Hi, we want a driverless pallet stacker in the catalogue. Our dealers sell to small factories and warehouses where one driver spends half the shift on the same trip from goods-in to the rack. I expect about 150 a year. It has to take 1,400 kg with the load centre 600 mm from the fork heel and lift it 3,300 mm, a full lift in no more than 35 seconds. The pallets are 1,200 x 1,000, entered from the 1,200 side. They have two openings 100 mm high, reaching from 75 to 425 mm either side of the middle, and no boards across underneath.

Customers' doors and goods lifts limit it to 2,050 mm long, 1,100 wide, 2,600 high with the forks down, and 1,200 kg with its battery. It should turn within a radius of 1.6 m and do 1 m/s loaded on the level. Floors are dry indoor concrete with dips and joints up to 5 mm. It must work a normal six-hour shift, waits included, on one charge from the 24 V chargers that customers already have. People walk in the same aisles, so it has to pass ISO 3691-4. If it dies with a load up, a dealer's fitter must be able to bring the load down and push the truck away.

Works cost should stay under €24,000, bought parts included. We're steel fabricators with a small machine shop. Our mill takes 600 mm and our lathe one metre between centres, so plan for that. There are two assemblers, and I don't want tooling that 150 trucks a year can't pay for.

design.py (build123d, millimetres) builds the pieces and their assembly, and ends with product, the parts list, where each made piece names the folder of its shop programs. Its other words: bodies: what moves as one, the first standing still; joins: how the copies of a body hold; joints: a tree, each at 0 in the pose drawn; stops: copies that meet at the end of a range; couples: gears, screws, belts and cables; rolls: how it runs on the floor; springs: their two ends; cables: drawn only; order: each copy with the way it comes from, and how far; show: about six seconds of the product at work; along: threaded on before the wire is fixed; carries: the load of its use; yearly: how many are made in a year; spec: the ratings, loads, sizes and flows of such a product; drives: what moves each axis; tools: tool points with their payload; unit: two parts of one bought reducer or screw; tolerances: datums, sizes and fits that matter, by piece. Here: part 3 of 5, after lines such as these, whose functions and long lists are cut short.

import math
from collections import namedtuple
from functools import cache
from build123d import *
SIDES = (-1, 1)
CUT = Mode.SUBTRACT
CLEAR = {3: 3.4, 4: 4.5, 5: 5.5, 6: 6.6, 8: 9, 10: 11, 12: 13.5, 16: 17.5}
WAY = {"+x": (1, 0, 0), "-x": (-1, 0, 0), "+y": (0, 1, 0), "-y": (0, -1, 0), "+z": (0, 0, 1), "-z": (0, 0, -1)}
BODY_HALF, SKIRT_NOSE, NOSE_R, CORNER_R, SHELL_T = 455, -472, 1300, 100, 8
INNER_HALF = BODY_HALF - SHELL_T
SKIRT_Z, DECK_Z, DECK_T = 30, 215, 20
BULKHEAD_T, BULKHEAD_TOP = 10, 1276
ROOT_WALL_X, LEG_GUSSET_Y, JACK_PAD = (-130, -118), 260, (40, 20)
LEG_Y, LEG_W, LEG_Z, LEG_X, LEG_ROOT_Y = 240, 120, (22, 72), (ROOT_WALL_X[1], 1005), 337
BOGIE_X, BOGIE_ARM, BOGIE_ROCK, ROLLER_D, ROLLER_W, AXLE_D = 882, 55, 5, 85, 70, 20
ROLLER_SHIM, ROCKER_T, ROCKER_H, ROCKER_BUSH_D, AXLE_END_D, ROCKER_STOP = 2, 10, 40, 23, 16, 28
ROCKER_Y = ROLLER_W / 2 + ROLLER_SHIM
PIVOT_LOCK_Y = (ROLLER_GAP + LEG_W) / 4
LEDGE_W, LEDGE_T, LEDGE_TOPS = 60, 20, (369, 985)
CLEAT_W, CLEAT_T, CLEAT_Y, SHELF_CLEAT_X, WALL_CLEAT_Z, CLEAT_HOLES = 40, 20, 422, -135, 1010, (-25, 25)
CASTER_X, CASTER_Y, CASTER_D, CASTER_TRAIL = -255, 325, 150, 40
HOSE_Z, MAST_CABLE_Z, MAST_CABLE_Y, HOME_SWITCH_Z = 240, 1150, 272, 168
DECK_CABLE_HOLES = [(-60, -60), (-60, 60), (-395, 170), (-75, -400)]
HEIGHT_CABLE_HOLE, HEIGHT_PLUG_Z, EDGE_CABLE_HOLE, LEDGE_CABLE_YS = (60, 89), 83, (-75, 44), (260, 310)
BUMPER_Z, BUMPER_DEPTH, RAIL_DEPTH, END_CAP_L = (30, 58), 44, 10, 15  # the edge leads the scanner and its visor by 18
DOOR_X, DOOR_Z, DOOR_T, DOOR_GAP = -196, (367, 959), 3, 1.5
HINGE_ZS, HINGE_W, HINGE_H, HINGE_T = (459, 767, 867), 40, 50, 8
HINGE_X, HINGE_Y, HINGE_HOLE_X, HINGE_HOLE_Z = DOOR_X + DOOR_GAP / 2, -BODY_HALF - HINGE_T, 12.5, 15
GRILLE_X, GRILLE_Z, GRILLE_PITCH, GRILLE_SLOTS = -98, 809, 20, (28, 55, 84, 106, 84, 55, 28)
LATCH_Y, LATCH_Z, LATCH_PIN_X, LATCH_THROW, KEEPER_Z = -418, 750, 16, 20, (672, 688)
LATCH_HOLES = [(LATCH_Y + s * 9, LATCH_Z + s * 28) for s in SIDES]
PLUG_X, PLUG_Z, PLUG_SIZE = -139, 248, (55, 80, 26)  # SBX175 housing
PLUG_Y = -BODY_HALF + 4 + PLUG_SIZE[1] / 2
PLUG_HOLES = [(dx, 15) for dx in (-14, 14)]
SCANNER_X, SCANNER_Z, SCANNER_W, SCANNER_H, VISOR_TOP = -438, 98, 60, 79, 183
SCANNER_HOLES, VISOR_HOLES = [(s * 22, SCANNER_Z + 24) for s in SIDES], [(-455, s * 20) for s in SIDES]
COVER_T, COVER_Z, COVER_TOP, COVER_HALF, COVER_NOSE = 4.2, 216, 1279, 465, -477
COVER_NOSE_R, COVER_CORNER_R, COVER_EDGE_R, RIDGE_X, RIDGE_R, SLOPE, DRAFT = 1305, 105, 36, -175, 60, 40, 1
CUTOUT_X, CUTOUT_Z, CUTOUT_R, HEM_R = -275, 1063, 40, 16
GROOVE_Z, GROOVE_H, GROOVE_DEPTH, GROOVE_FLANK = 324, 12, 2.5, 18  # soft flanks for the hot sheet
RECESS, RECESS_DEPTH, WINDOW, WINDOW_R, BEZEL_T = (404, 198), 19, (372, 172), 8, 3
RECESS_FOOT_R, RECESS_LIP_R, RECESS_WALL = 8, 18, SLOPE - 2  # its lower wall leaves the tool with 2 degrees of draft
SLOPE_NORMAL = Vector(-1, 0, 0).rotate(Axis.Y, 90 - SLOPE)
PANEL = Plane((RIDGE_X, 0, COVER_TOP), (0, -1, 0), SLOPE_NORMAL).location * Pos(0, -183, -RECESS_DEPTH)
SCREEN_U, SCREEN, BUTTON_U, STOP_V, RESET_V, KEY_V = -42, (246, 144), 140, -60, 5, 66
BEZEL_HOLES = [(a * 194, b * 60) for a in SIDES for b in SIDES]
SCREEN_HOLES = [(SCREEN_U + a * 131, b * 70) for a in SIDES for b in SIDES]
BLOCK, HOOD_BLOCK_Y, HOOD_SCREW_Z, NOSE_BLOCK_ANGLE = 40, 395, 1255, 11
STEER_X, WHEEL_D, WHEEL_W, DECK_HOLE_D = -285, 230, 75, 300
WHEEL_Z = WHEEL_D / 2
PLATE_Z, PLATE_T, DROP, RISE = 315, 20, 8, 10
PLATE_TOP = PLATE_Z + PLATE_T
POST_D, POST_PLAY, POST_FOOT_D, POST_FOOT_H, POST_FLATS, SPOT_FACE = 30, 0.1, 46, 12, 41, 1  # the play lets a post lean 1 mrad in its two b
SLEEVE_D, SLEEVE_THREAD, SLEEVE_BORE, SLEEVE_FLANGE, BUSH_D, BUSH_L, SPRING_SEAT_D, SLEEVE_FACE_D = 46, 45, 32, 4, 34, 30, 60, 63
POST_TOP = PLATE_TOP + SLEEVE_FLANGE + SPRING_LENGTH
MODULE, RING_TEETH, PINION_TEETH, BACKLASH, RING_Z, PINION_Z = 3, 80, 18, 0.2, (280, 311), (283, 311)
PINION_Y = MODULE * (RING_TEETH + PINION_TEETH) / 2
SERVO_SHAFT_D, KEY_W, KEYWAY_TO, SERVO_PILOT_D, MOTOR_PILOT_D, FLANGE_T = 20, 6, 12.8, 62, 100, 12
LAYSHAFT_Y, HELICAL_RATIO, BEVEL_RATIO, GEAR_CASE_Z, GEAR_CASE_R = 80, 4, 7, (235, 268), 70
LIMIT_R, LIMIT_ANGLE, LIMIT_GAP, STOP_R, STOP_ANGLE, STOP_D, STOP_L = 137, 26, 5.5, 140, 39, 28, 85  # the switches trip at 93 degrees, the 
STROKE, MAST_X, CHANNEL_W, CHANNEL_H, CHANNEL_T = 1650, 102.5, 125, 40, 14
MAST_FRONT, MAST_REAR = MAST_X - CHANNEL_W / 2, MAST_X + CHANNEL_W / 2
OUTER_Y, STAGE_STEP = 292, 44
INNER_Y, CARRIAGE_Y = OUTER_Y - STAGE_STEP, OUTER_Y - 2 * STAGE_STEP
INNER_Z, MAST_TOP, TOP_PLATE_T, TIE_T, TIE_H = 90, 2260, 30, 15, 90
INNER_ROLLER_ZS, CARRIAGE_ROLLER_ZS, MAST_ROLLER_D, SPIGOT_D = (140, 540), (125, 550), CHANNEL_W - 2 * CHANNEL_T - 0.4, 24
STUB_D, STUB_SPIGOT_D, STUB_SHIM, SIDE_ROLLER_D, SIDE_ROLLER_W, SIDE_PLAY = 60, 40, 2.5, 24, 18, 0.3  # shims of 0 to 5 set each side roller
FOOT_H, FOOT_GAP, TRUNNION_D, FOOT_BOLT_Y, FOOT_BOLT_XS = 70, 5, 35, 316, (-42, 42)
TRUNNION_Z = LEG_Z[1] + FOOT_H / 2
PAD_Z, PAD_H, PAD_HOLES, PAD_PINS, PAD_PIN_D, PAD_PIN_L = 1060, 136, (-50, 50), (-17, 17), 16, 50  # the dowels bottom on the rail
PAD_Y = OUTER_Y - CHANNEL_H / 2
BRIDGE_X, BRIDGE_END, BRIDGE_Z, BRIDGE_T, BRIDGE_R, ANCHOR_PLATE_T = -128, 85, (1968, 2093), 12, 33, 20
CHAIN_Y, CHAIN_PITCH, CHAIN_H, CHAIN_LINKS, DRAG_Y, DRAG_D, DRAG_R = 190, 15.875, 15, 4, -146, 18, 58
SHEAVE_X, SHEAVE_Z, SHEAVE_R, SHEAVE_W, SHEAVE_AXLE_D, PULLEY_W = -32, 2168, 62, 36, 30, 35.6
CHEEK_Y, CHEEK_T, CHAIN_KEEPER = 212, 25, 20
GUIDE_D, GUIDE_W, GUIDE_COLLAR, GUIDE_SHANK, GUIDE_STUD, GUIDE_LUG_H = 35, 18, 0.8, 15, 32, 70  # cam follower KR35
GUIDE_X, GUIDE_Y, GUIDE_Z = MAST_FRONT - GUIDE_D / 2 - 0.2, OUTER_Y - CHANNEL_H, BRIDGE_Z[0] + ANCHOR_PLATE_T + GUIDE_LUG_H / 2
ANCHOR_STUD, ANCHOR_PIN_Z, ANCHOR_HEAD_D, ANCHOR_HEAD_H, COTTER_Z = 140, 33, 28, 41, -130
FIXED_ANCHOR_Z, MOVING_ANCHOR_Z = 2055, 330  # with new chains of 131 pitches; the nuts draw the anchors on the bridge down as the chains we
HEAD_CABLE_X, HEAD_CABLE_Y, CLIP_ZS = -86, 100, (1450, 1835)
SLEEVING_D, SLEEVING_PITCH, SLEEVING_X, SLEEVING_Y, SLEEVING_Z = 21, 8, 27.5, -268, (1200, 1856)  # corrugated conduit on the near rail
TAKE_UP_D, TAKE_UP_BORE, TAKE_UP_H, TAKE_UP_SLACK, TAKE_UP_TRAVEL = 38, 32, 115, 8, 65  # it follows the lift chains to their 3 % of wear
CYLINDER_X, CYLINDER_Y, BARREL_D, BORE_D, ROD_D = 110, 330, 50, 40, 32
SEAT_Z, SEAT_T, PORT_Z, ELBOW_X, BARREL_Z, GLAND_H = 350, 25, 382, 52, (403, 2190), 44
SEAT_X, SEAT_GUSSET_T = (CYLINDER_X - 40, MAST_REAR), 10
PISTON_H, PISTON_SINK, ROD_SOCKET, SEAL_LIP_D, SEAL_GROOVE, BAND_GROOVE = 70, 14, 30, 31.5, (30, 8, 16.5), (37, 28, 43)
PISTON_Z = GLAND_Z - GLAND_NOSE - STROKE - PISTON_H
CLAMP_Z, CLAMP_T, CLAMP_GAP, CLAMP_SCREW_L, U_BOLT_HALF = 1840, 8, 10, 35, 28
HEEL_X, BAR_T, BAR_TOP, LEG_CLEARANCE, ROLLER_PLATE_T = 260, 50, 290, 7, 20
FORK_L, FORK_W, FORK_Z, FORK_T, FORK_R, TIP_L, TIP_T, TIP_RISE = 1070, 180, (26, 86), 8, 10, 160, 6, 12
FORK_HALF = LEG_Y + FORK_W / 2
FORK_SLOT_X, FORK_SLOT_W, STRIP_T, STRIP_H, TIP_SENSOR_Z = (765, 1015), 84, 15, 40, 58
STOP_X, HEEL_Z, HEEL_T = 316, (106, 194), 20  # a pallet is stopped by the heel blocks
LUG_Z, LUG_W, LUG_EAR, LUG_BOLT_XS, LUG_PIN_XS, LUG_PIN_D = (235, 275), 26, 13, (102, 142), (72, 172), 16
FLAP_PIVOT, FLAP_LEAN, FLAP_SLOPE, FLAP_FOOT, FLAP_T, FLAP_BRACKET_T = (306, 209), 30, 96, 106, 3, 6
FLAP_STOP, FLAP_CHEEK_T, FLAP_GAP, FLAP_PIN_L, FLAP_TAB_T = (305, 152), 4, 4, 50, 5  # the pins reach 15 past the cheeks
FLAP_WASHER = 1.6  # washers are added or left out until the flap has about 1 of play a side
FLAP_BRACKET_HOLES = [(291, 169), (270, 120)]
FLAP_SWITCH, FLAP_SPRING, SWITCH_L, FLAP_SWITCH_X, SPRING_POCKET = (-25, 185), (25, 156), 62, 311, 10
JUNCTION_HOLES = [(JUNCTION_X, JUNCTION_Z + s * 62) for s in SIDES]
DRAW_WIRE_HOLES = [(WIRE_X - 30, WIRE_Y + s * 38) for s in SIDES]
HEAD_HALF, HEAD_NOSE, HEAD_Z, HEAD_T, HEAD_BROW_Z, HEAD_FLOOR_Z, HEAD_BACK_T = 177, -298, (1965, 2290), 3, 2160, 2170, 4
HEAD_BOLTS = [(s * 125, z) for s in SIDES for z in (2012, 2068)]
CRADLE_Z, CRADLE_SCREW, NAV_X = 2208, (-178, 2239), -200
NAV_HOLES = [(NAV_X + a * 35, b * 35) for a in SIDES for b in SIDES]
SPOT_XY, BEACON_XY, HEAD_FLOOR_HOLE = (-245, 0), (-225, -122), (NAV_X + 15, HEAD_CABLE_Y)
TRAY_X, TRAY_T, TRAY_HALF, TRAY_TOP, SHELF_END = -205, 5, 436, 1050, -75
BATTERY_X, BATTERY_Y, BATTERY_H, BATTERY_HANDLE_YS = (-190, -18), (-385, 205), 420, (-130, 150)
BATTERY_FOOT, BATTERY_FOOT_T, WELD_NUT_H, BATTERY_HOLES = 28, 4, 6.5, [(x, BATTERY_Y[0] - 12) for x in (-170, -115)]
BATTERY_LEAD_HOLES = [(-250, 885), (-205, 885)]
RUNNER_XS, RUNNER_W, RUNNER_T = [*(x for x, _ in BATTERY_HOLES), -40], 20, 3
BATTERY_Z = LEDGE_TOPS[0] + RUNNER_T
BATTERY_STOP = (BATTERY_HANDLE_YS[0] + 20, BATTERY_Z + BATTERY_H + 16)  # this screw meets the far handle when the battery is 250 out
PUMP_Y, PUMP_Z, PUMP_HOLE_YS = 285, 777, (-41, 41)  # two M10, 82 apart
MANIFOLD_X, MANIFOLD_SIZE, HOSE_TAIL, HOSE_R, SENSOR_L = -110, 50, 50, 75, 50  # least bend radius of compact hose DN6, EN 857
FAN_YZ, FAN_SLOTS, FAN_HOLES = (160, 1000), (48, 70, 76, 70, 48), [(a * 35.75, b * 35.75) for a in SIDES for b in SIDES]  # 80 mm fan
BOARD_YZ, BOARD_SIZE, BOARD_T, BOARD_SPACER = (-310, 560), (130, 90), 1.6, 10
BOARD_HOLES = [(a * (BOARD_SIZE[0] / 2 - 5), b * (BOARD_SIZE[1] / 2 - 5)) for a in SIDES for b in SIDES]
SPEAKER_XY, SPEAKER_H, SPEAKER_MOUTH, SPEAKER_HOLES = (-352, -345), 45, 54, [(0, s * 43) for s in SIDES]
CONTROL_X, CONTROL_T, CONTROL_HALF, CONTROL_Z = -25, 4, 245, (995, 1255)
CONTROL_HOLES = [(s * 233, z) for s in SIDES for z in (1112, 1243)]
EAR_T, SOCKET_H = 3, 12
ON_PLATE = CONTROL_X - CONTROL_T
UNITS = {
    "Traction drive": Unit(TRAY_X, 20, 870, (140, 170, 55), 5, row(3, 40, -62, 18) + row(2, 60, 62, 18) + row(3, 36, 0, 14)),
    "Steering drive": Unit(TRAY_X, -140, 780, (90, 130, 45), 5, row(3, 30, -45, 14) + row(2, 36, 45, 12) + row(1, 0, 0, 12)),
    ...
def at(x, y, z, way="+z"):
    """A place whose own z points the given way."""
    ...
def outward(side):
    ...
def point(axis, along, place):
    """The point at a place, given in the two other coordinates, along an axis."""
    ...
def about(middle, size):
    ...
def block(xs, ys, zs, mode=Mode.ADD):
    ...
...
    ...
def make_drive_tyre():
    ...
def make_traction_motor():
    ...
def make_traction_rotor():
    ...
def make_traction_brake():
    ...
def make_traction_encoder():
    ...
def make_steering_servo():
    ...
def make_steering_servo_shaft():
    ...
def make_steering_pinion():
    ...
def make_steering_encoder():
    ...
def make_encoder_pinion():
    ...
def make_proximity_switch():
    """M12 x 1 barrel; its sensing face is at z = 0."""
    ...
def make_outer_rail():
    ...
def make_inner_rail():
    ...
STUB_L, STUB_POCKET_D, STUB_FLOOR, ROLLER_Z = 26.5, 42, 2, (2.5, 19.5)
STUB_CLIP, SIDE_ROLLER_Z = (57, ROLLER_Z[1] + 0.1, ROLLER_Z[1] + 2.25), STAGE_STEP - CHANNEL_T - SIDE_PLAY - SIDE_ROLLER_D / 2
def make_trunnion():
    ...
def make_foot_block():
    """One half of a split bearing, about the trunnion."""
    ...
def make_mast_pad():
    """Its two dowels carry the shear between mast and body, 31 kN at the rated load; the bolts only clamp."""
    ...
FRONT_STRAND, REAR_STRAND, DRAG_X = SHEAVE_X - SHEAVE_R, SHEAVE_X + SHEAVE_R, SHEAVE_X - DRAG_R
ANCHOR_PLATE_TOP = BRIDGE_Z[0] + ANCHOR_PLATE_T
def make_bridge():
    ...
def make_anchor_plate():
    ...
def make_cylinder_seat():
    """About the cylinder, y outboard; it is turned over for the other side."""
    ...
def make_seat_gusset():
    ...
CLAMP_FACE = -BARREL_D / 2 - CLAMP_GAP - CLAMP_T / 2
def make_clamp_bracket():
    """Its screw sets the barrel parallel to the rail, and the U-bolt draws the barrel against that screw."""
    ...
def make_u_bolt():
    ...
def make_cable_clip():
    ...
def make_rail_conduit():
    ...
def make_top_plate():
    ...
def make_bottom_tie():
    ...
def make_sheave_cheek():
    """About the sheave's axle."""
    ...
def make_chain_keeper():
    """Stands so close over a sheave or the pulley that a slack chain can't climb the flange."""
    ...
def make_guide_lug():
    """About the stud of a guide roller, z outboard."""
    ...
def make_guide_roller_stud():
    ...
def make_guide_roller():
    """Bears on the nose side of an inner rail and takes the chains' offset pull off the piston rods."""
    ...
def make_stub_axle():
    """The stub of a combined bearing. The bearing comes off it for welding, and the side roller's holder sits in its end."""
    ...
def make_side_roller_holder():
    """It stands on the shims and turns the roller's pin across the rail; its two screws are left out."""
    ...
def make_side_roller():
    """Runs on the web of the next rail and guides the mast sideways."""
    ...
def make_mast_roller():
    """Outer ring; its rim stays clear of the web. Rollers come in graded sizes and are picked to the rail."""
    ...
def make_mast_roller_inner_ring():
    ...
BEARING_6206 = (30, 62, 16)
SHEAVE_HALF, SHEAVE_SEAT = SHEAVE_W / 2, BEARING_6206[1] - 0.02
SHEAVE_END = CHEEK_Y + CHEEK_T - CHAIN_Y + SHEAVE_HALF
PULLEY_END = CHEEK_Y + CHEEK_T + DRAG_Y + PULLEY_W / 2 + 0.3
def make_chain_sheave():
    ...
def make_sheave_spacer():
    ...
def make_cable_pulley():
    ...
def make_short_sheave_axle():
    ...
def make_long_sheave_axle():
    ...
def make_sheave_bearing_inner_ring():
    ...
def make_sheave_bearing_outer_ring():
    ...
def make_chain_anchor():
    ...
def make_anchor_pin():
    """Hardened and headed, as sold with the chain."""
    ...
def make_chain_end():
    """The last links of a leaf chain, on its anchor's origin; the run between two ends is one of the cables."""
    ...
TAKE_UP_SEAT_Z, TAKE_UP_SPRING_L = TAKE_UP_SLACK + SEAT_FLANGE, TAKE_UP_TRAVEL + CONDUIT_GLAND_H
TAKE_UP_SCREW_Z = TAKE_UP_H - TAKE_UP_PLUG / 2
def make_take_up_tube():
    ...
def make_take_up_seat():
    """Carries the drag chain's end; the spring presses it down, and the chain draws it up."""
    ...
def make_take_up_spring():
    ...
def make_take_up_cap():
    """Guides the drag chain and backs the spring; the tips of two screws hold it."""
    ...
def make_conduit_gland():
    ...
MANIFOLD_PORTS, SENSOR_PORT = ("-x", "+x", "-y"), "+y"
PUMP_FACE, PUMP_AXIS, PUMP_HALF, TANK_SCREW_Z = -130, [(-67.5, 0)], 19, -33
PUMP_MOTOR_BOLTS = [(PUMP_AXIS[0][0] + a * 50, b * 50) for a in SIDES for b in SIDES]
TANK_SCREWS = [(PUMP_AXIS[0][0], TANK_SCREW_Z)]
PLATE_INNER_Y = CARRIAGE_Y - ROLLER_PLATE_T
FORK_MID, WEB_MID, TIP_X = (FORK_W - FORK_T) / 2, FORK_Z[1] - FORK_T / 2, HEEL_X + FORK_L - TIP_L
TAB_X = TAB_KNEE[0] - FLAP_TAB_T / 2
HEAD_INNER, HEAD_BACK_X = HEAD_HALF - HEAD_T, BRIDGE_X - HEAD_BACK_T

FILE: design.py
# ---- Cover, panel and door

def cover_body(inset, back, bottom):
    """The cover's outer form, or with an inset the room inside it."""
    draft, slope, wall, mitre = (math.tan(math.radians(a)) for a in (DRAFT, SLOPE, RECESS_WALL, RECESS_WALL / 2))
    half, nose_r, ahead = COVER_HALF - inset, COVER_NOSE_R - inset, COVER_NOSE - 40
    ridge = (RIDGE_X + inset * math.tan(math.radians(SLOPE / 2)), COVER_TOP - inset)
    with BuildPart() as part:
        with BuildSketch(Plane.XY.offset(bottom)) as plan:
            add(outline(mirrored([(back, half + back * draft), (ahead, half + ahead * draft)])))
            with Locations((COVER_NOSE + COVER_NOSE_R, 0)):
                Circle(nose_r, mode=Mode.INTERSECT)
            fillet(plan.vertices().filter_by(lambda v: v.X < RIDGE_X and abs(v.Y) > half / 2), COVER_CORNER_R - inset)
        extrude(amount=COVER_TOP)
        with BuildSketch(Plane.XZ) as side:
            add(outline([(back + 10, 0), (back + 10, ridge[1] + (back + 10 - ridge[0]) * draft), ridge, (ahead, ridge[1] - (ridge[0] - ahead) * slope), (ahead, 0)]))
            fillet(side.vertices().sort_by_distance((*ridge, 0))[0], RIDGE_R - inset)
        extrude(amount=2 * half, both=True, mode=Mode.INTERSECT)
        top = [face for face in part.faces() if face.normal_at().Z > 0.5]
        rim = [e for face in top for e in face.edges() if e.center().X < back - 1 and sum(e.is_same(k) for other in top for k in other.edges()) == 1]
        fillet(rim, COVER_EDGE_R - inset)
        floors = []
        for rise in (0, 30):  # panel recess
            grow = (inset + RECESS_FOOT_R) * mitre + rise / wall
            floors.append(rounded((RECESS[0] + 2 * grow, RECESS[1] + 2 * grow), 8 + grow, Plane(PANEL).offset(rise - inset)))
        loft(floors, ruled=True, mode=CUT)
        sloping = lambda: part.faces().filter_by(Plane(PANEL)).sort_by(Axis(PANEL.position, SLOPE_NORMAL))
        fillet(sloping()[0].edges(), RECESS_FOOT_R + inset)
        fillet(sloping()[-1].inner_wires()[0].edges(), RECESS_LIP_R - inset)
        flank = math.radians(GROOVE_FLANK)
        floor, high = GROOVE_DEPTH - nose_r, GROOVE_H / 2 + inset * math.tan(flank / 2)
        groove = Plane((COVER_NOSE + COVER_NOSE_R, 0, GROOVE_Z), (1, 0, 0), (0, -1, 0))
        section = outline(mirrored([(floor, high), (floor - 6, high + 6 / math.tan(flank))]), groove).rotate(Axis(groove.origin, (0, 0, 1)), -25)
        revolve(section, Axis(groove.origin, (0, 0, 1)), 50, mode=CUT)
    return part.part


def make_cover():
    with BuildPart() as part:
        add(cover_body(0, 0, COVER_Z))
        add(cover_body(COVER_T, 5, COVER_Z - 5), mode=CUT)
        with BuildSketch(Plane.XZ) as opening:
            add(outline([(10, CUTOUT_Z), (CUTOUT_X, CUTOUT_Z), (CUTOUT_X, COVER_Z), (CUTOUT_X - 2 * HEM_R, COVER_Z), (CUTOUT_X - 2 * HEM_R, 0), (10, 0)]))
            for z, radius in ((CUTOUT_Z, CUTOUT_R), (COVER_Z, HEM_R)):
                fillet(opening.vertices().sort_by_distance((CUTOUT_X, z, 0))[0], radius)
        extrude(amount=COVER_HALF + 5, both=True, mode=CUT)
        extrude(rounded(WINDOW, WINDOW_R, Plane(PANEL).offset(1)), -COVER_T - 2, mode=CUT)
        with Locations(*(PANEL * Pos(u, v, 0) for u, v in BEZEL_HOLES)):
            Hole(CLEAR[4] / 2, COVER_T + 1)
    return part.part


def make_nose_block():
    with BuildPart() as part:
        block(about(0, BLOCK), about(0, BLOCK), (0, BLOCK))
        holes(17.5, "z", (0, 14), [(NOSE_BLOCK_HOLE, 0)])  # drops over a screw head on the deck
    return part.part


HOOD_BLOCK_X = -BULKHEAD_T - BLOCK / 2
HOOD_BLOCK_H = COVER_TOP - COVER_T + (HOOD_BLOCK_X - RIDGE_X) * math.tan(math.radians(DRAFT)) - 0.1 - HOOD_SCREW_Z


def make_hood_block():
    lean, half = BLOCK / 2 * math.tan(math.radians(DRAFT)), BLOCK / 2
    with BuildPart() as part:
        plate(outline([(-half, -half), (half, -half), (half, HOOD_BLOCK_H + lean), (-half, HOOD_BLOCK_H - lean)], across(half)), BLOCK, "-y")
        tapped(8, "x", (half, half - 24))
    return part.part


def make_bezel():
    with BuildPart() as part:
        plate(rounded((RECESS[0] - 2, RECESS[1] - 2), 7), BEZEL_T, "+z")
        plate(rounded(SCREEN, 3, centre=(SCREEN_U, 0)), BEZEL_T, "+z", CUT)
        holes(22.3, "z", (0, BEZEL_T), [(BUTTON_U, v) for v in (STOP_V, RESET_V, KEY_V)])
        sunk(3, [at(u, v, BEZEL_T) for u, v in SCREEN_HOLES], BEZEL_T)
        holes(CLEAR[4], "z", (0, BEZEL_T), BEZEL_HOLES)
    return part.part


def make_touchscreen():
    with BuildPart() as part:
        plate(rounded((276, 160), 6, centre=(SCREEN_U, 0)), 34, "-z")
        holes(3, "z", (-8, 0), SCREEN_HOLES)
        rounds(14, "z", (-42, -34), [(SCREEN_U, 20)])
    return part.part


def make_screen_glass():
    with BuildPart() as part:
        plate(rounded((SCREEN[0] - 1, SCREEN[1] - 1), 3, centre=(SCREEN_U, 0)), BEZEL_T, "+z")
    return part.part


BUTTON_DEPTH = 42


def button(head):
    """A 22 mm panel device; z = 0 is the panel's face."""
    turn(Turned([(20, -BUTTON_DEPTH), (20, -16), (22, -16), (22, 0), *head]))


def make_stop_button():
    with BuildPart() as part:
        button([(30, 0), (30, 6), (24, 8), (24, 13), (40, 14), (40, 22), (32, 26), (16, 28)])
    return part.part


def make_reset_button():
    with BuildPart() as part:
        button([(29, 0), (29, 3), (26, 5), (20, 5), (20, 6)])
    return part.part


def make_key_switch():
    with BuildPart() as part:
        button([(29, 0), (29, 5), (24, 9)])
        block(about(0, 2), about(0, 8), (9, 16))
        plate(rounded((22, 20), 5, Plane.YZ.offset(-2.5), (0, 25)), 5, "+x")
    return part.part


DOOR_FACE = -BODY_HALF + DOOR_T / 2
DOOR = folded(Plane.XY, [(DOOR_X + DOOR_GAP, DOOR_FACE), (1.5 * DOOR_T, DOOR_FACE), (1.5 * DOOR_T, LATCH_Y + 14)], DOOR_T, DOOR_T)


def make_door():
    face = (-BODY_HALF, DOOR_T - BODY_HALF)
    with BuildPart() as part:
        bend(DOOR, (DOOR_Z[0] + DOOR_GAP, DOOR_Z[1] - DOOR_GAP))
        for zs in ((DOOR_Z[0], KEEPER_Z[0] - 10), (KEEPER_Z[1] + 10, DOOR_Z[1])):
            block((0, 3 * DOOR_T), (LATCH_Y - 16, LATCH_Y + 16), zs, CUT)
        for k, length in enumerate(GRILLE_SLOTS):
            plate(slot(length, 8, across(face[1]), (GRILLE_X, GRILLE_Z + (k - 3) * GRILLE_PITCH)), DOOR_T, "-y", CUT)
        holes(CLEAR[5], "y", face, hinge_holes(1))
    return part.part

def hinge_leaf(side, knuckles):
    """About the pin; the leaf lies on y = HINGE_T."""
    plate(rounded((HINGE_W / 2 - 5.5, HINGE_H), 2.5, across(HINGE_T), (side * (HINGE_W / 4 + 2.75), 0)), HINGE_T, "-y")
    for zs in knuckles:
        rounds(10, "z", zs)
        block((0, side * 8), (0, 4), zs)
    holes(5, "y", (HINGE_T, 1), [(side * HINGE_HOLE_X, s * HINGE_HOLE_Z) for s in SIDES])


def make_hinge_wall_leaf():
    with BuildPart() as part:
        hinge_leaf(-1, [(s * 10.1, s * (HINGE_H / 2 - 2.5)) for s in SIDES])
        rounds(5, "z", about(0, HINGE_H))
    return part.part


def make_hinge_door_leaf():
    with BuildPart() as part:
        hinge_leaf(1, [(-10, 10)])
        holes(5.1, "z", (-10, 10))
    return part.part


def make_latch_base():
    with BuildPart() as part:
        block((0, EAR_T), about(0, 30), about(0, 74))
        for zs in ((-20, -14), (14, 20)):
            block((0, LATCH_PIN_X + 8), about(0, 18), zs)
        holes(6.1, "z", (-20, 20), [(LATCH_PIN_X, 0)])
        holes(CLEAR[5], "x", (0, EAR_T), [(y - LATCH_Y, z - LATCH_Z) for y, z in LATCH_HOLES])
    return part.part


def make_latch_bolt():
    """Plunger of the push-pull toggle; its linkage is left out."""
    with BuildPart() as part:
        rounds(6, "z", (KEEPER_Z[0] - LATCH_Z, 42), [(LATCH_PIN_X, 0)])
        rounds(13, "z", (-14, 14 - LATCH_THROW), [(LATCH_PIN_X, 0)])
        block((LATCH_PIN_X - 3, LATCH_PIN_X + 14), about(0, 6), (36, 42))
    return part.part


def make_latch_handle():
    with BuildPart() as part:
        plate(outline([(14, 42), (36, 42), (34, 98), (16, 98)], across(7), 5), 14, "-y")
    return part.part


def make_latch_keeper():
    with BuildPart() as part:
        block((2 * DOOR_T, 2 * DOOR_T + 20), about(0, 16), KEEPER_Z)
        holes(7, "z", KEEPER_Z, [(LATCH_PIN_X, 0)])
    return part.part


# ---- Battery bay and electrics

SHELF_Z = LEDGE_TOPS[0]
TRAY = folded(Plane.XZ, [(SHELF_END, SHELF_Z - TRAY_T / 2), (TRAY_X + TRAY_T / 2, SHELF_Z - TRAY_T / 2), (TRAY_X + TRAY_T / 2, TRAY_TOP)], TRAY_T, 6)
SHELF_SCREWS = [(SHELF_CLEAT_X + dx, s * CLEAT_Y) for s in SIDES for dx in CLEAT_HOLES]
WALL_CLEAT_BOLTS = [(s * CLEAT_Y, WALL_CLEAT_Z + dz) for s in SIDES for dz in CLEAT_HOLES]
BATTERY_TOP, BATTERY_PLUG_XY, BATTERY_PLUG_H = BATTERY_Z + BATTERY_H, (-80, -340), 45
BATTERY_PLUG_HOLES = [(BATTERY_PLUG_XY[0] + x, BATTERY_PLUG_XY[1] + y) for x, y in PLUG_HOLES]


def on_wall(x, y, z):
    """A place on a wall that faces the nose: its own z points to -x, its y up."""
    return Plane((x, y, z), (0, -1, 0), WAY["-x"]).location


def spread(centre, places):
    return [(centre[0] - u, centre[1] + v) for u, v in places]


def ear_holes(unit):
    width, height, _ = unit.size
    return [(s * (width / 2 + 9), v) for s in SIDES for v in (about(0, height - 24) if height > 100 else [0])]


def unit_screws(x, d):
    return [place for unit in UNITS.values() if (unit.x, unit.screw) == (x, d) for place in spread((unit.y, unit.z), ear_holes(unit))]


def make_battery_tray():
    """Shelf and partition in one; the drives shed their heat into it."""
    span = (TRAY_X, TRAY_X + TRAY_T)
    with BuildPart() as part:
        bend(TRAY, (-TRAY_HALF, TRAY_HALF))
        sunk(6, [at(x, y, SHELF_Z) for x, y in SHELF_SCREWS], TRAY_T)
        holes(CLEAR[8], "z", (SHELF_Z - TRAY_T, SHELF_Z), BATTERY_HOLES)
        holes(6, "x", span, WALL_CLEAT_BOLTS)
        holes(CLEAR[10], "x", span, [(PUMP_Y + y, PUMP_Z) for y in PUMP_HOLE_YS])
        holes(GROMMET_HOLE, "x", span, BATTERY_LEAD_HOLES)
        for k, length in enumerate(FAN_SLOTS):
            plate(slot(length, 8, Plane.YZ.offset(TRAY_X), (FAN_YZ[0], FAN_YZ[1] + (k - 2) * 14)), TRAY_T, "+x", CUT)
        holes(4, "x", span, spread(FAN_YZ, FAN_HOLES))
        holes(3, "x", span, spread(BOARD_YZ, BOARD_HOLES))
        for d in (4, 5):
            holes(d, "x", span, unit_screws(TRAY_X, d))
    return part.part


def make_battery_hook():
    """The battery's far foot slides under it; y = 0 is the foot's edge."""
    gap = RUNNER_T + BATTERY_FOOT_T + 0.6
    with BuildPart() as part:
        plate(outline([(1, 0), (30, 0), (30, 15), (16, 28), (-20, 28), (-20, gap + 4), (-12, gap), (1, gap)], Plane.YZ.offset(-5)), 10, "+x")
    return part.part


def make_battery_nut():
    """Weld nut DIN 929 M8."""
    with BuildPart() as part:
        hexagon(14, (0, WELD_NUT_H))
        holes(8, "z", (0, WELD_NUT_H))
    return part.part


def make_control_plate():
    span = (ON_PLATE, CONTROL_X)
    with BuildPart() as part:
        plate(rounded((2 * CONTROL_HALF, CONTROL_Z[1] - CONTROL_Z[0]), 6, Plane.YZ.offset(ON_PLATE), (0, sum(CONTROL_Z) / 2)), CONTROL_T, "+x")
        holes(CLEAR[6], "x", span, CONTROL_HOLES)
        holes(4, "x", span, unit_screws(ON_PLATE, 4))
    return part.part


BATTERY_SOLE = (BATTERY_Y[0] - BATTERY_FOOT, BATTERY_Y[1] + BATTERY_FOOT)


def make_battery_runner():
    with BuildPart() as part:
        block(about(0, RUNNER_W), BATTERY_SOLE, (SHELF_Z, BATTERY_Z))
        holes(10, "z", (SHELF_Z, BATTERY_Z), [(0, BATTERY_HOLES[0][1])])
    return part.part


def make_battery():
    foot, grip = (BATTERY_Z, BATTERY_Z + BATTERY_FOOT_T), BATTERY_Z + BATTERY_H / 2
    with BuildPart() as part:
        block(BATTERY_X, BATTERY_Y, (BATTERY_Z, BATTERY_TOP))
        fillet(part.edges().filter_by(Axis.Z), 6)
        block((BATTERY_X[0] + 6, BATTERY_X[1] - 6), BATTERY_SOLE, foot)
        holes(CLEAR[8], "z", foot, BATTERY_HOLES)
        holes(6, "z", (BATTERY_TOP, BATTERY_TOP - 12), BATTERY_PLUG_HOLES)
        for y in BATTERY_HANDLE_YS:  # lifting handles
            block((-164, -44), about(y, 14), (BATTERY_TOP, BATTERY_TOP + 34))
            block((-154, -54), about(y, 14), (BATTERY_TOP, BATTERY_TOP + 24), CUT)
        block(about(BATTERY_PLUG_XY[0], 14), (BATTERY_Y[0] - 42, BATTERY_Y[0]), about(grip, 130))  # end handle, just inside the door
        block(about(BATTERY_PLUG_XY[0], 14), (BATTERY_Y[0] - 32, BATTERY_Y[0]), about(grip, 110), CUT)
    return part.part


def make_battery_plug():
    with BuildPart() as part:
        block(*(about(*pair) for pair in zip(BATTERY_PLUG_XY, PLUG_SIZE)), (BATTERY_TOP, BATTERY_TOP + BATTERY_PLUG_H))
        fillet(part.edges().group_by(Axis.Z)[-1], 3)
        holes(CLEAR[6], "z", (BATTERY_TOP, BATTERY_TOP + BATTERY_PLUG_H), BATTERY_PLUG_HOLES)
    return part.part


def unit_case(name, fins=0):
    """A bought unit on its mounting face, with its ears and with a plug or lug in each socket."""
    unit = UNITS[name]
    width, height, depth = unit.size
    with BuildPart() as part:
        plate(rounded((width, height), 5), depth, "+z")
        chamfer(part.edges().group_by(Axis.Z)[-1], 2)
        plate(rounded((width + 34, height), 6), EAR_T, "+z")
        holes(CLEAR[unit.screw], "z", (0, EAR_T), ear_holes(unit))
        for k in range(fins):
            for s in SIDES:
                block(about((k - (fins - 1) / 2) * 12, 6), (s * height / 2, s * (height / 2 - 6)), (8, depth), CUT)
        for u, v, d in unit.sockets:
            rounds(d, "z", (depth, depth + SOCKET_H), [(u, v)])
    return part.part


def make_speaker():
    """It sounds down through the deck."""
    with BuildPart() as part:
        plate(slot(104, 24, Plane.XY, (0, 0), 90), EAR_T, "+z")
        turn(Turned([(66, 0), (66, 20), (40, SPEAKER_H - 10), (10, SPEAKER_H - 10), (10, SPEAKER_H)]))
        Cone(SPEAKER_MOUTH / 2, 10, 12, align=(Align.CENTER, Align.CENTER, Align.MIN), mode=CUT)
        holes(CLEAR[6], "z", (0, EAR_T), SPEAKER_HOLES)
    return part.part


def make_fan():
    with BuildPart() as part:
        plate(rounded((80, 80), 4), 25, "+z")
        holes(76, "z", (0, 25))
        rounds(32, "z", (0, 25))
        with PolarLocations(26, 7):
            with Locations(Pos(0, 0, 12.5) * Rot(35, 0, 0)):
                Box(25, 18, 1.5)
        holes(CLEAR[4], "z", (0, 25), FAN_HOLES)
    return part.part


def make_output_board():
    with BuildPart() as part:
        plate(rounded(BOARD_SIZE, 3), BOARD_T, "+z")
        holes(3.2, "z", (0, BOARD_T), BOARD_HOLES)
    return part.part


def spacer(d, height, stud):
    with BuildPart() as part:
        hexagon(CAP_HEADS[d], (0, height))
        rounds(d, "z", (-stud, 0))
        holes(d, "z", (3, height))
    return part.part


@cache
def grommet(wall):
    outside = [(GROMMET_HOLE + 6, -2), (GROMMET_HOLE + 6, 0), (GROMMET_HOLE, 0), (GROMMET_HOLE, wall), (GROMMET_HOLE + 2.5, wall), (GROMMET_HOLE, wall + 2)]
    return turned(Turned(outside, [(GROMMET_HOLE - 6, -2), (GROMMET_HOLE - 6, wall + 2)]))


# ---- Standard parts

NUT_SIZES = {4: (7, 5, 2.2), 5: (8, 6.2, 2.7), 6: (10, 5.2, 3.2), 8: (13, 6.8, 4), 10: (16, 8.4, 5), 12: (18, 10.8, 6), 16: (24, 14.8, 8), 18: (24, 0, 4), 22: (27, 0, 5)}  # across flats, height, thin height; M4 and M5 with nylon insert
CAP_HEADS = {3: 5.5, 4: 7, 5: 8.5, 6: 10, 8: 13, 10: 16, 12: 18, 16: 24}


@cache
def screw(standard, d, length):
    head = {"ISO4762": [(d, 0), (CAP_HEADS[d], 0), (CAP_HEADS[d], 0.9 * d), (CAP_HEADS[d] - 0.2 * d, d)],
            "ISO7380": [(d, 0), (1.9 * d if d < 6 else 1.75 * d, 0), (1.7 * d, 0.22 * d), (0.76 * d, 0.55 * d)],
            "ISO10642": [(d, -0.62 * d), (2.24 * d, 0)],
            "ISO4026": [(d, -0.075 * d), (0.85 * d, 0)]}[standard]
    with BuildPart() as part:
        turn(Turned([(0.85 * d, -length), (d, 0.075 * d - length), *head]))
        with BuildSketch(Plane.XY.offset(head[-1][1])):
            RegularPolygon({"ISO4762": 0.4, "ISO4026": 0.25}.get(standard, 0.31) * d, 6, major_radius=False)
        extrude(amount=-0.4 * d, mode=CUT)
    return part.part


@cache
def hexagon_screw(d, length):
    with BuildPart() as part:
        turn(Turned([(0.85 * d, -length), (d, 0.075 * d - length), (d, 0)]))
        hexagon(NUT_SIZES[d][0], (0, 0.64 * d))
    return part.part


@cache
def nut(d, thin=False):
    height = NUT_SIZES[d][1 + thin]
    with BuildPart() as part:
        hexagon(NUT_SIZES[d][0], (0, height))
        holes(d, "z", (0, height))
    return part.part


@cache
def dowel(d, length):
    return turned(Turned([(0.8 * d, 0), (d, 0.1 * d), (d, length - 0.1 * d), (0.8 * d, length)]))


# ---- Places

UP, FORKS_UP, DRIVE = Pos(0, 0, STROKE), Pos(0, 0, 2 * STROKE), Pos(STEER_X, 0, 0)


def flank(side, x, y, z=0):
    """The place of a piece drawn for the far side, turned round for the near one."""
    return Pos(x, side * y, z) * Rot(0, 0, 0 if side > 0 else 180)


def each(way, along, places, base=Location()):
    return [base * at(*point(way[1], along, place), way) for place in places]


WHEEL = at(STEER_X, 0, WHEEL_Z, "+y")
SERVO, STEER_ENCODER = (DRIVE * Pos(0, s * PINION_Y, 0) for s in SIDES)
BOGIES = [at(BOGIE_X, s * LEG_Y, ROLLER_D / 2, outward(s)) for s in SIDES]
ROCKERS = [place * Pos(0, 0, s * (ROCKER_Y + ROCKER_T / 2)) for place in BOGIES for s in SIDES]
LOAD_ROLLERS = [place * Pos(s * BOGIE_ARM, 0, 0) for place in BOGIES for s in SIDES]
ROLLER_BEARINGS = [place * Pos(0, 0, z) for place in LOAD_ROLLERS for z in (-ROLLER_W / 2, ROLLER_W / 2 - 14)]
CASTERS = [Pos(CASTER_X, s * CASTER_Y, 0) for s in SIDES]
SLEEVES = each("+z", PLATE_Z, POST_PLACES)
FEET = [flank(s, MAST_X, OUTER_Y, TRUNNION_Z) for s in SIDES]
GUIDES = [at(GUIDE_X, s * GUIDE_Y, GUIDE_Z, outward(s)) for s in SIDES]
GUIDE_ROLLERS = [place * Pos(0, 0, -GUIDE_COLLAR - GUIDE_W / 2) for place in GUIDES]
STUBS = [lift * at(MAST_X, s * y, z, outward(s)) for lift, y, zs in ((UP, INNER_Y, INNER_ROLLER_ZS), (FORKS_UP, CARRIAGE_Y, CARRIAGE_ROLLER_ZS)) for s in SIDES for z in zs]
SIDE_ROLLERS = [place * at(0, 0, SIDE_ROLLER_Z, "+x") for place in STUBS]
FLAP_WASHERS = [FORKS_UP * at(*point("y", s * (FORK_HALF - HEEL_T - k * FLAP_WASHER), FLAP_STOP), outward(-s)) for s in SIDES for k in (0, 1)]
TAKE_UP, TAKE_UP_FOOT = Pos(DRAG_X, DRAG_Y, ANCHOR_PLATE_TOP), ANCHOR_PLATE_TOP + TAKE_UP_SEAT_Z
SHEAVES = [UP * at(SHEAVE_X, s * CHAIN_Y, SHEAVE_Z, outward(-s)) for s in SIDES]
SHEAVE_AXLES = [UP * at(SHEAVE_X, s * (CHEEK_Y + CHEEK_T), SHEAVE_Z, outward(-s)) for s in SIDES]
SHEAVE_BEARINGS = [place * Pos(0, 0, z) for place in SHEAVES for z in (-SHEAVE_HALF, SHEAVE_HALF - BEARING_6206[2])]
SHEAVE_SPACERS = [place * Pos(0, 0, z) for z in (-2, -SHEAVE_HALF - 4) for place in SHEAVES] + [SHEAVES[0] * Pos(0, 0, SHEAVE_HALF + z) for z in (0, 4)]
ANCHORS = [Pos(x, s * CHAIN_Y, z) for x, z in ((FRONT_STRAND, FIXED_ANCHOR_Z), (REAR_STRAND, MOVING_ANCHOR_Z + 2 * STROKE)) for s in SIDES]
ANCHOR_GRIPS = [(BRIDGE_Z[0] - FIXED_ANCHOR_Z, ANCHOR_PLATE_TOP - FIXED_ANCHOR_Z)] * 2 + [tuple(z - MOVING_ANCHOR_Z for z in LUG_Z)] * 2
CYLINDERS = [Pos(CYLINDER_X, s * CYLINDER_Y, 0) for s in SIDES]
FORKS = [FORKS_UP * Pos(0, s * LEG_Y, 0) for s in SIDES]
TIP_SENSORS = [fork * at(TIP_X + TIP_L - 1, 0, TIP_SENSOR_Z, "-x") for fork in FORKS]
SWITCHES = [*each("+z", GEAR_CASE_Z[1] + LIMIT_GAP, LIMIT_SWITCHES, DRIVE), at(MAST_FRONT - TIE_T - 4, 0, HOME_SWITCH_Z, "-x"), FORKS_UP * at(FLAP_SWITCH_X, *FLAP_SWITCH, "-x")]
SWITCH_NUTS = [*each("-z", PLATE_Z, LIMIT_SWITCHES, DRIVE), at(0, 0, HOME_SWITCH_Z, "+x"), FORKS_UP * at(HEEL_X, *FLAP_SWITCH, "+x")]
PUMP, PLUG, LATCH = Pos(TRAY_X, PUMP_Y, PUMP_Z), Pos(PLUG_X, PLUG_Y, PLUG_Z), Pos(0, LATCH_Y, LATCH_Z)
MANIFOLD = Pos(MANIFOLD_X, CYLINDER_Y, HOSE_Z)
*ADAPTERS, PRESSURE_SENSOR = (MANIFOLD * at(*(Vector(WAY[way]) * MANIFOLD_SIZE / 2), way) for way in (*MANIFOLD_PORTS, SENSOR_PORT))
BOARD, FAN = on_wall(TRAY_X - BOARD_SPACER, *BOARD_YZ), on_wall(TRAY_X, *FAN_YZ)
BUTTONS = [PANEL * Pos(BUTTON_U, v, BEZEL_T) for v in (STOP_V, RESET_V, KEY_V)]
SPOT, BEACON = Pos(*SPOT_XY, HEAD_FLOOR_Z), Pos(*BEACON_XY, HEAD_FLOOR_Z)
PLATE_GROMMETS = [*each("-z", DECK_Z, DECK_CABLE_HOLES), *(at(-BULKHEAD_T - LEDGE_W / 2, y, z, "-z") for z in LEDGE_TOPS for y in LEDGE_CABLE_YS),
                  *(at(HEAD_CABLE_X, s * HEAD_CABLE_Y, ANCHOR_PLATE_TOP, "-z") for s in SIDES)]
ANCHOR_PINS = [place * at(0, -ANCHOR_HEAD_D / 2, ANCHOR_PIN_Z, "+y") for place in ANCHORS]
CLEATS = [flank(-s, SHELF_CLEAT_X, -INNER_HALF, SHELF_Z - TRAY_T) for s in SIDES]
WALL_CLEATS = [Plane((TRAY_X, s * INNER_HALF, WALL_CLEAT_Z), (0, 0, s), WAY["+x"]).location for s in SIDES]
MOUNTS = {name: on_wall(unit.x, unit.y, unit.z) for name, unit in UNITS.items()}

# Screws: standard, thread, length, and the places of their heads
SCREWS = {
    "Caster screw, thread lock": ("ISO4762", 10, 25, each("-z", CASTER_TOP - 8, CASTER_BOLTS)),
    "Pivot lock screw, thread lock": ("ISO4026", 6, 20, each("+z", (ROLLER_D + PIVOT_GROOVES[0][0]) / 2 + 20, [(BOGIE_X, a * LEG_Y + b * PIVOT_LOCK_Y) for a in SIDES for b in SIDES])),
    "Bogie stop screw, thread lock": ("ISO4026", 8, 20, [place * at(-ROCKER_STOP, 0, s * LEG_W / 2, way) for place in BOGIES for s, way in zip(SIDES, ("-z", "+z"))]),
    "Post screw, thread lock": ("ISO4762", 16, 50, each("-z", CASTER_TOP - 3, POST_PLACES)),
    "Spring cap screw, thread lock": ("ISO4762", 12, 50, each("+z", POST_TOP + 8, POST_PLACES)),
    "Ring screw, thread lock": ("ISO4762", 8, 40, each("-z", 293, RING_BOLTS, DRIVE)),
    "Gearbox screw, thread lock": ("ISO4762", 8, 30, each("-z", GEAR_CASE_Z[1], GEARBOX_BOLTS, DRIVE)),
    "Motor screw": ("ISO4762", 8, 30, each("+z", PLATE_TOP + FLANGE_T, MOTOR_BOLTS, DRIVE)),
    "Servo screw": ("ISO4762", 6, 30, [place for base in (SERVO, STEER_ENCODER) for place in each("+z", PLATE_TOP + FLANGE_T, SERVO_BOLTS, base)]),
    "Pinion screw, thread lock": ("ISO4762", 6, 16, [SERVO * at(0, 0, PINION_Z[0] - 3, "-z")]),
    "Wheel screw, thread lock": ("ISO4762", 10, 25, each("-z", 13, WHEEL_BOLTS, WHEEL)),
    "Floor scanner screw, thread lock": ("ISO4762", 4, 8, each("+x", SCANNER_X + VISOR.t, SCANNER_HOLES)),
    "Visor screw": ("ISO4762", 6, 30, each("+z", DECK_Z, VISOR_HOLES)),
    "Bumper screw": ("ISO10642", 4, 12, BUMPER_SCREWS),
    "End cap screw, thread lock": ("ISO4762", 5, 16, each("+x", END_CAP_L - 7, END_CAP_SCREWS)),
    "Plug screw": ("ISO4762", 6, 35, each("+z", PLUG_SIZE[2], PLUG_HOLES, PLUG)),
    "Manifold screw": ("ISO4762", 6, 65, each("+z", DECK_Z + MANIFOLD_SIZE, MANIFOLD_BOLTS)),
    "Speaker screw, thread lock": ("ISO4762", 6, 12, each("+z", DECK_Z + EAR_T, SPEAKER_BOLTS)),
    "Height encoder screw, thread lock": ("ISO4762", 6, 12, each("+z", LEG_Z[1] + EAR_T, DRAW_WIRE_HOLES)),
    "Foot bolt": ("ISO4762", 12, 90, each("+z", LEG_Z[1] + FOOT_H, [(MAST_X + dx, s * FOOT_BOLT_Y) for s in SIDES for dx in FOOT_BOLT_XS])),
    "Pad bolt, thread lock": ("ISO4762", 16, 35, each("-x", -BULKHEAD_T, PAD_BOLTS)),
    "Clamp screw": ("ISO4017", 10, CLAMP_SCREW_L, [place * at(-BARREL_D / 2 - CLAMP_SCREW_L, 0, CLAMP_Z, "-x") for place in CYLINDERS]),
    "Take-up screw, thread lock": ("ISO7380", 4, 6, [TAKE_UP * at(0, s * TAKE_UP_D / 2, TAKE_UP_SCREW_Z, outward(s)) for s in SIDES]),
    "Piston screw, thread lock": ("ISO4762", 12, 50, [UP * place * at(0, 0, PISTON_Z + PISTON_SINK - 1.5, "-z") for place in CYLINDERS]),
    "Rod screw, thread lock": ("ISO10642", 12, 50, [UP * place * Pos(0, 0, MAST_TOP + TOP_PLATE_T) for place in CYLINDERS]),
    "Lug bolt, thread lock": ("ISO4762", 12, 45, [FORKS_UP * at(x, s * (PLATE_INNER_Y - LUG_W), sum(LUG_Z) / 2, outward(-s)) for s in SIDES for x in LUG_BOLT_XS]),
    "Junction screw, thread lock": ("ISO4762", 5, 12, each("+y", EAR_T - PLATE_INNER_Y, JUNCTION_HOLES, FORKS_UP)),
    "Flap bracket screw, thread lock": ("ISO7380", 8, 20, [place for s in SIDES for place in each(outward(s), s * (FORK_HALF + FLAP_BRACKET_T), FLAP_BRACKET_HOLES, FORKS_UP)]),
    "Spring seat screw, thread lock": ("ISO4762", 8, 8, [FORKS_UP * at(TAB_X, *FLAP_SPRING, "-x")]),
    "Head screw, thread lock": ("ISO4762", 8, 16, each("-x", HEAD_BACK_X, HEAD_BOLTS)),
    "Cradle screw": ("ISO7380", 5, 14, [at(*point("y", s * HEAD_HALF, CRADLE_SCREW), outward(s)) for s in SIDES]),
    "Navigation scanner screw, thread lock": ("ISO4762", 5, 10, each("-z", CRADLE_Z, NAV_HOLES)),
    "Shelf screw, thread lock": ("ISO10642", 6, 20, each("+z", SHELF_Z, SHELF_SCREWS)),
    "Partition screw, thread lock": ("ISO4762", 6, 25, each("-x", TRAY_X - CLEAT_T, WALL_CLEAT_BOLTS)),
    "Pump screw, thread lock": ("ISO4762", 10, 20, each("+x", TRAY_T, [(y, 0) for y in PUMP_HOLE_YS], PUMP)),
    "Pump motor screw": ("ISO4762", 6, 20, each("+z", PUMP_HALF + 10, PUMP_MOTOR_BOLTS, PUMP)),
    "Tank screw": ("ISO4762", 6, 16, [place for s in SIDES for place in each(outward(s), s * 62, TANK_SCREWS, PUMP)]),
    "Battery plug screw": ("ISO4762", 6, 55, each("+z", BATTERY_TOP + BATTERY_PLUG_H, BATTERY_PLUG_HOLES)),
    "Battery screw, thread lock": ("ISO4762", 8, 20, each("+z", BATTERY_Z + BATTERY_FOOT_T, BATTERY_HOLES)),
    "Battery stop screw": ("ISO4017", 10, 70, each("+x", 0, [BATTERY_STOP])),
    "Switchgear screw, thread lock": ("ISO4762", 5, 8, each("-x", TRAY_X - EAR_T, unit_screws(TRAY_X, 5))),
    "Converter screw, thread lock": ("ISO4762", 4, 8, each("-x", TRAY_X - EAR_T, unit_screws(TRAY_X, 4))),
    "Controller screw, thread lock": ("ISO4762", 4, 8, each("-x", ON_PLATE - EAR_T, unit_screws(ON_PLATE, 4))),
    "Control plate screw, thread lock": ("ISO4762", 6, 12, each("-x", ON_PLATE, CONTROL_HOLES)),
    "Fan screw": ("ISO4762", 4, 30, each("+z", 25, FAN_HOLES, FAN)),
    "Board screw": ("ISO4762", 3, 6, each("+z", BOARD_T, BOARD_HOLES, BOARD)),
    "Screen screw": ("ISO10642", 3, 8, each("+z", BEZEL_T, SCREEN_HOLES, PANEL)),
    "Bezel screw": ("ISO7380", 4, 16, each("+z", BEZEL_T, BEZEL_HOLES, PANEL)),
    "Nose screw, thread lock": ("ISO4762", 10, 16, each("+z", DECK_Z, NOSE_STUDS)),
    "Hood screw": ("ISO4762", 8, 30, each("+x", 0, [(s * HOOD_BLOCK_Y, HOOD_SCREW_Z) for s in SIDES])),
    "Wall hinge screw, thread lock": ("ISO7380", 5, 14, each("+y", -INNER_HALF, hinge_holes(-1))),
    "Door hinge screw, thread lock": ("ISO7380", 5, 8, each("+y", DOOR_T - BODY_HALF, hinge_holes(1))),
    "Latch screw, thread lock": ("ISO4762", 5, 10, each("+x", EAR_T, LATCH_HOLES)),
}


def screws(name):
    standard, d, length, places = SCREWS[name]
    return placed(hexagon_screw(d, length) if standard == "ISO4017" else screw(standard, d, length), places)


def placed(piece, places):
    return [place * piece for place in places]

if __name__ == "__main__":
    assembly = Compound(children=[
        make_bulkhead(),  # Bulkhead-1
        make_chassis_shell(),  # Chassis shell-1
        make_deck(),  # Deck-1
        Pos(0, -LEG_Y, 0) * make_near_leg(),  # Near leg-1
        Pos(0, LEG_Y, 0) * make_far_leg(),  # Far leg-1
        *placed(make_roller_box(), [Pos(0, s * LEG_Y, 0) for s in SIDES]),  # Roller box
        make_cross_member(),  # Cross member-1
        *placed(make_leg_gusset(), [Pos(0, s * LEG_GUSSET_Y, 0) for s in SIDES]),  # Leg gusset
        make_root_wall(),  # Root wall-1
        *placed(make_jack_pad(), [Pos(0, s * (LEG_ROOT_Y + INNER_HALF) / 2, 0) for s in SIDES]),  # Jack pad
        *placed(make_sling_plug(), each("-x", 0, SLING_HOLES)),  # Sling hole plug
        *placed(make_ledge(), [Pos(-BULKHEAD_T, 0, z) for z in LEDGE_TOPS]),  # Ledge
        *placed(make_cleat(), CLEATS),  # Cleat
        *placed(make_wall_cleat(), WALL_CLEATS),  # Wall cleat
        make_door_post(),  # Door post-1
        PLUG * make_plug_bracket(),  # Plug bracket-1
        make_scanner_visor(),  # Scanner visor-1
        make_visor_seat(),  # Visor seat-1
        make_floor_scanner(),  # Floor scanner-1
        Pos(SCANNER_X - SCANNER_W / 2, 0, SCANNER_Z) * make_floor_scanner_window(),  # Floor scanner window-1
        make_bumper_rail(),  # Bumper rail-1
        make_safety_edge(),  # Safety edge-1
        *placed(make_edge_end_cap(), [at(0, s * BODY_HALF, BUMPER_MID, "+z" if s > 0 else "-z") for s in SIDES]),  # Edge end cap
        PLUG * make_charging_plug(),  # Charging plug-1
        *placed(grommet(BULKHEAD_T), each("-x", 0, BULKHEAD_GROMMETS)),  # Bulkhead grommet
        *placed(grommet(DECK_T), PLATE_GROMMETS),  # Plate grommet

        *placed(make_bogie_pivot(), BOGIES),  # Bogie pivot
        *placed(make_rocker(), ROCKERS),  # Rocker
        *placed(lined_bush(AXLE_D, ROCKER_BUSH_D, ROCKER_T), [place * Pos(0, 0, -ROCKER_T / 2) for place in ROCKERS]),  # Rocker bush
        *placed(make_roller_axle(), LOAD_ROLLERS),  # Roller axle
        *placed(make_load_roller_hub(), LOAD_ROLLERS),  # Load roller hub
        *placed(make_load_roller_tyre(), LOAD_ROLLERS),  # Load roller tyre
        *placed(ring(AXLE_D, 28.6, 14), ROLLER_BEARINGS),  # Roller bearing inner ring
        *placed(ring(29.2, 47, 14), ROLLER_BEARINGS),  # Roller bearing outer ring
        *placed(ring(20.1, 28, ROLLER_SHIM), [place * Pos(0, 0, z) for place in LOAD_ROLLERS for z in (-ROCKER_Y, ROLLER_W / 2)]),  # Roller shim
        *placed(make_caster_plate(), CASTERS),  # Caster plate
        *placed(make_caster_fork(), CASTERS),  # Caster fork
        *placed(make_caster_wheel(), [place * at(CASTER_TRAIL, 0, CASTER_D / 2, "+y") for place in CASTERS]),  # Caster wheel

        *placed(make_guide_post(), each("+z", POST_Z, POST_PLACES)),  # Guide post
        *placed(ring(17, 30, 3), each("-z", CASTER_TOP, POST_PLACES)),  # Post washer
        *placed(make_guide_sleeve(), SLEEVES),  # Guide sleeve
        *placed(make_sleeve_nut(), each("-z", PLATE_Z, POST_PLACES)),  # Sleeve nut, thread lock
        *placed(lined_bush(POST_D, BUSH_D, BUSH_L), [place * Pos(0, 0, z) for z in (SLEEVE_FOOT + 1, SLEEVE_TOP - BUSH_L - 1) for place in SLEEVES]),  # Guide bush
        *placed(make_drive_spring(), each("+z", PLATE_TOP + SLEEVE_FLANGE, POST_PLACES)),  # Drive spring
        *placed(make_spring_cap(), each("+z", POST_TOP, POST_PLACES)),  # Spring cap
        DRIVE * make_drive_plate(),  # Drive plate-1
        *placed(make_steering_stop(), each("-z", PLATE_TOP, STEERING_STOPS, DRIVE)),  # Steering stop
        DRIVE * make_slewing_inner_ring(),  # Slewing inner ring-1
        DRIVE * make_slewing_gear_ring(),  # Slewing gear ring-1
        DRIVE * make_gearbox_housing(),  # Gearbox housing-1
        DRIVE * make_gearbox_input(),  # Gearbox input-1
        DRIVE * Pos(0, LAYSHAFT_Y, 0) * make_gearbox_layshaft(),  # Gearbox layshaft-1
        WHEEL * make_gearbox_output(),  # Gearbox output-1
        *placed(ring(40, 68, 19), [WHEEL * Pos(0, 0, z) for z in (45, 93)]),  # Wheel taper bearing
        WHEEL * Pos(0, 0, 42) * ring(40, 68, 3),  # Wheel shaft seal-1
        WHEEL * make_wheel_hub(),  # Drive wheel hub-1
        WHEEL * make_drive_tyre(),  # Drive tyre-1
        DRIVE * make_traction_motor(),  # Traction motor-1
        DRIVE * make_traction_rotor(),  # Traction rotor-1
        DRIVE * make_traction_brake(),  # Traction brake-1
        DRIVE * make_traction_encoder(),  # Traction encoder-1
        SERVO * make_steering_servo(),  # Steering servo-1
        SERVO * make_steering_servo_shaft(),  # Steering servo shaft-1
        SERVO * Pos(0, 0, PINION_Z[0]) * make_steering_pinion(),  # Steering pinion-1
        SERVO * at(0, 0, PINION_Z[0], "-z") * ring(6.6, 28, 3),  # Pinion washer-1
        STEER_ENCODER * make_steering_encoder(),  # Steering encoder-1
        STEER_ENCODER * make_encoder_pinion(),  # Encoder pinion-1
        *placed(make_proximity_switch(), SWITCHES),  # Proximity switch
        *placed(nut(12, True), SWITCH_NUTS),  # Switch nut

        *placed(make_outer_rail(), [flank(-s, MAST_X, -OUTER_Y) for s in SIDES]),  # Outer rail
        make_bridge(),  # Bridge-1
        make_anchor_plate(),  # Anchor plate-1
        *placed(make_trunnion(), [at(MAST_X, s * OUTER_Y, TRUNNION_Z, outward(s)) for s in SIDES]),  # Trunnion
        *placed(make_foot_block(), [place * Rot(0, angle, 0) for angle in (0, 180) for place in FEET]),  # Foot block
        *placed(make_mast_pad(), [Pos(0, s * PAD_Y, PAD_Z) for s in SIDES]),  # Mast pad
        *placed(dowel(PAD_PIN_D, PAD_PIN_L), each("+x", -BULKHEAD_T, PAD_DOWELS)),  # Pad dowel
        *placed(make_cylinder_seat(), [place * at(0, 0, SEAT_Z - SEAT_T / 2, "+z" if s > 0 else "-z") for place, s in zip(CYLINDERS, SIDES)]),  # Cylinder seat
        *placed(make_seat_gusset(), [flank(s, x - way * SEAT_GUSSET_T / 2, OUTER_Y, SEAT_Z - SEAT_T) for x, way in zip(SEAT_X, SIDES) for s in SIDES]),  # Seat gusset
        *placed(make_guide_lug(), GUIDES),  # Guide lug
        *placed(make_guide_roller_stud(), GUIDES),  # Guide roller stud
        *placed(make_guide_roller(), GUIDE_ROLLERS),  # Guide roller
        *placed(make_clamp_bracket(), [place * Pos(0, 0, CLAMP_Z) for place in CYLINDERS]),  # Clamp bracket
        *placed(make_u_bolt(), [place * Pos(0, 0, CLAMP_Z) for place in CYLINDERS]),  # U-bolt
        *placed(nut(6), [place * at(CLAMP_FACE - CLAMP_T / 2, s * U_BOLT_HALF, CLAMP_Z, "-x") for place in CYLINDERS for s in SIDES]),  # U-bolt nut, thread lock
        *placed(nut(10), [place * at(CLAMP_FACE - CLAMP_T / 2, 0, CLAMP_Z, "-x") for place in CYLINDERS]),  # Clamp lock nut
        *placed(make_cable_clip(), [Pos(MAST_FRONT, s * MAST_CABLE_Y, z) for s in SIDES for z in CLIP_ZS]),  # Cable clip
        Pos(SLEEVING_X, SLEEVING_Y, SLEEVING_Z[0]) * make_rail_conduit(),  # Rail conduit-1
        TAKE_UP * make_take_up_tube(),  # Take-up tube-1
        TAKE_UP * Pos(0, 0, TAKE_UP_SEAT_Z) * make_take_up_seat(),  # Take-up seat-1
        TAKE_UP * Pos(0, 0, TAKE_UP_SEAT_Z) * make_conduit_gland(),  # Conduit gland-1
        TAKE_UP * Pos(0, 0, TAKE_UP_SEAT_Z) * make_take_up_spring(),  # Take-up spring-1
        TAKE_UP * Pos(0, 0, TAKE_UP_H) * make_take_up_cap(),  # Take-up cap-1

        *placed(make_inner_rail(), [UP * flank(-s, MAST_X, -INNER_Y) for s in SIDES]),  # Inner rail
        UP * make_top_plate(),  # Top plate-1
        UP * make_bottom_tie(),  # Bottom tie-1
        *placed(make_sheave_cheek(), [UP * Pos(SHEAVE_X, s * (CHEEK_Y + CHEEK_T / 2), SHEAVE_Z) for s in SIDES]),  # Sheave cheek
        *placed(make_chain_keeper(), [UP * Pos(SHEAVE_X, y, 0) for y in (-CHAIN_Y, CHAIN_Y, DRAG_Y)]),  # Chain keeper
        *placed(make_stub_axle(), STUBS),  # Stub axle
        *placed(ring(12, STUB_POCKET_D - 0.5, STUB_SHIM), [place * Pos(0, 0, STUB_FLOOR) for place in STUBS]),  # Stub shim
        *placed(make_side_roller_holder(), STUBS),  # Side roller holder
        *placed(make_side_roller(), SIDE_ROLLERS),  # Side roller
        *placed(make_mast_roller(), STUBS),  # Mast roller
        *placed(make_mast_roller_inner_ring(), STUBS),  # Mast roller inner ring
        *placed(circlip(STUB_CLIP[0], 5.8, 7.4, 2), [place * Pos(0, 0, STUB_CLIP[1] + 0.05) for place in STUBS]),  # Stub circlip
        *placed(make_chain_sheave(), SHEAVES),  # Chain sheave
        *placed(make_sheave_bearing_inner_ring(), SHEAVE_BEARINGS),  # Sheave bearing inner ring
        *placed(make_sheave_bearing_outer_ring(), SHEAVE_BEARINGS),  # Sheave bearing outer ring
        *placed(make_sheave_spacer(), SHEAVE_SPACERS),  # Sheave spacer
        SHEAVE_AXLES[0] * make_long_sheave_axle(),  # Long sheave axle-1
        SHEAVE_AXLES[1] * make_short_sheave_axle(),  # Short sheave axle-1
        *placed(circlip(28.6, 3.5, 5, 1.5), [place * Pos(0, 0, end + 0.55) for place, end in zip(SHEAVE_AXLES, (PULLEY_END, SHEAVE_END))]),  # Sheave circlip
        UP * at(SHEAVE_X, DRAG_Y, SHEAVE_Z, "+y") * make_cable_pulley(),  # Cable pulley-1
        *placed(make_chain_anchor(), ANCHORS),  # Chain anchor
        *placed(make_chain_end(), ANCHORS),  # Chain end
        *placed(make_anchor_pin(), ANCHOR_PINS),  # Anchor pin
        *placed(circlip(5.7, 1.3, 2.7, 0.7), [place * Pos(0, 0, ANCHOR_HEAD_D + 0.35) for place in ANCHOR_PINS]),  # Anchor circlip
        *placed(nut(16), [place * at(0, 0, grip[0], "-z") for place, grip in zip(ANCHORS, ANCHOR_GRIPS)]),  # Anchor nut
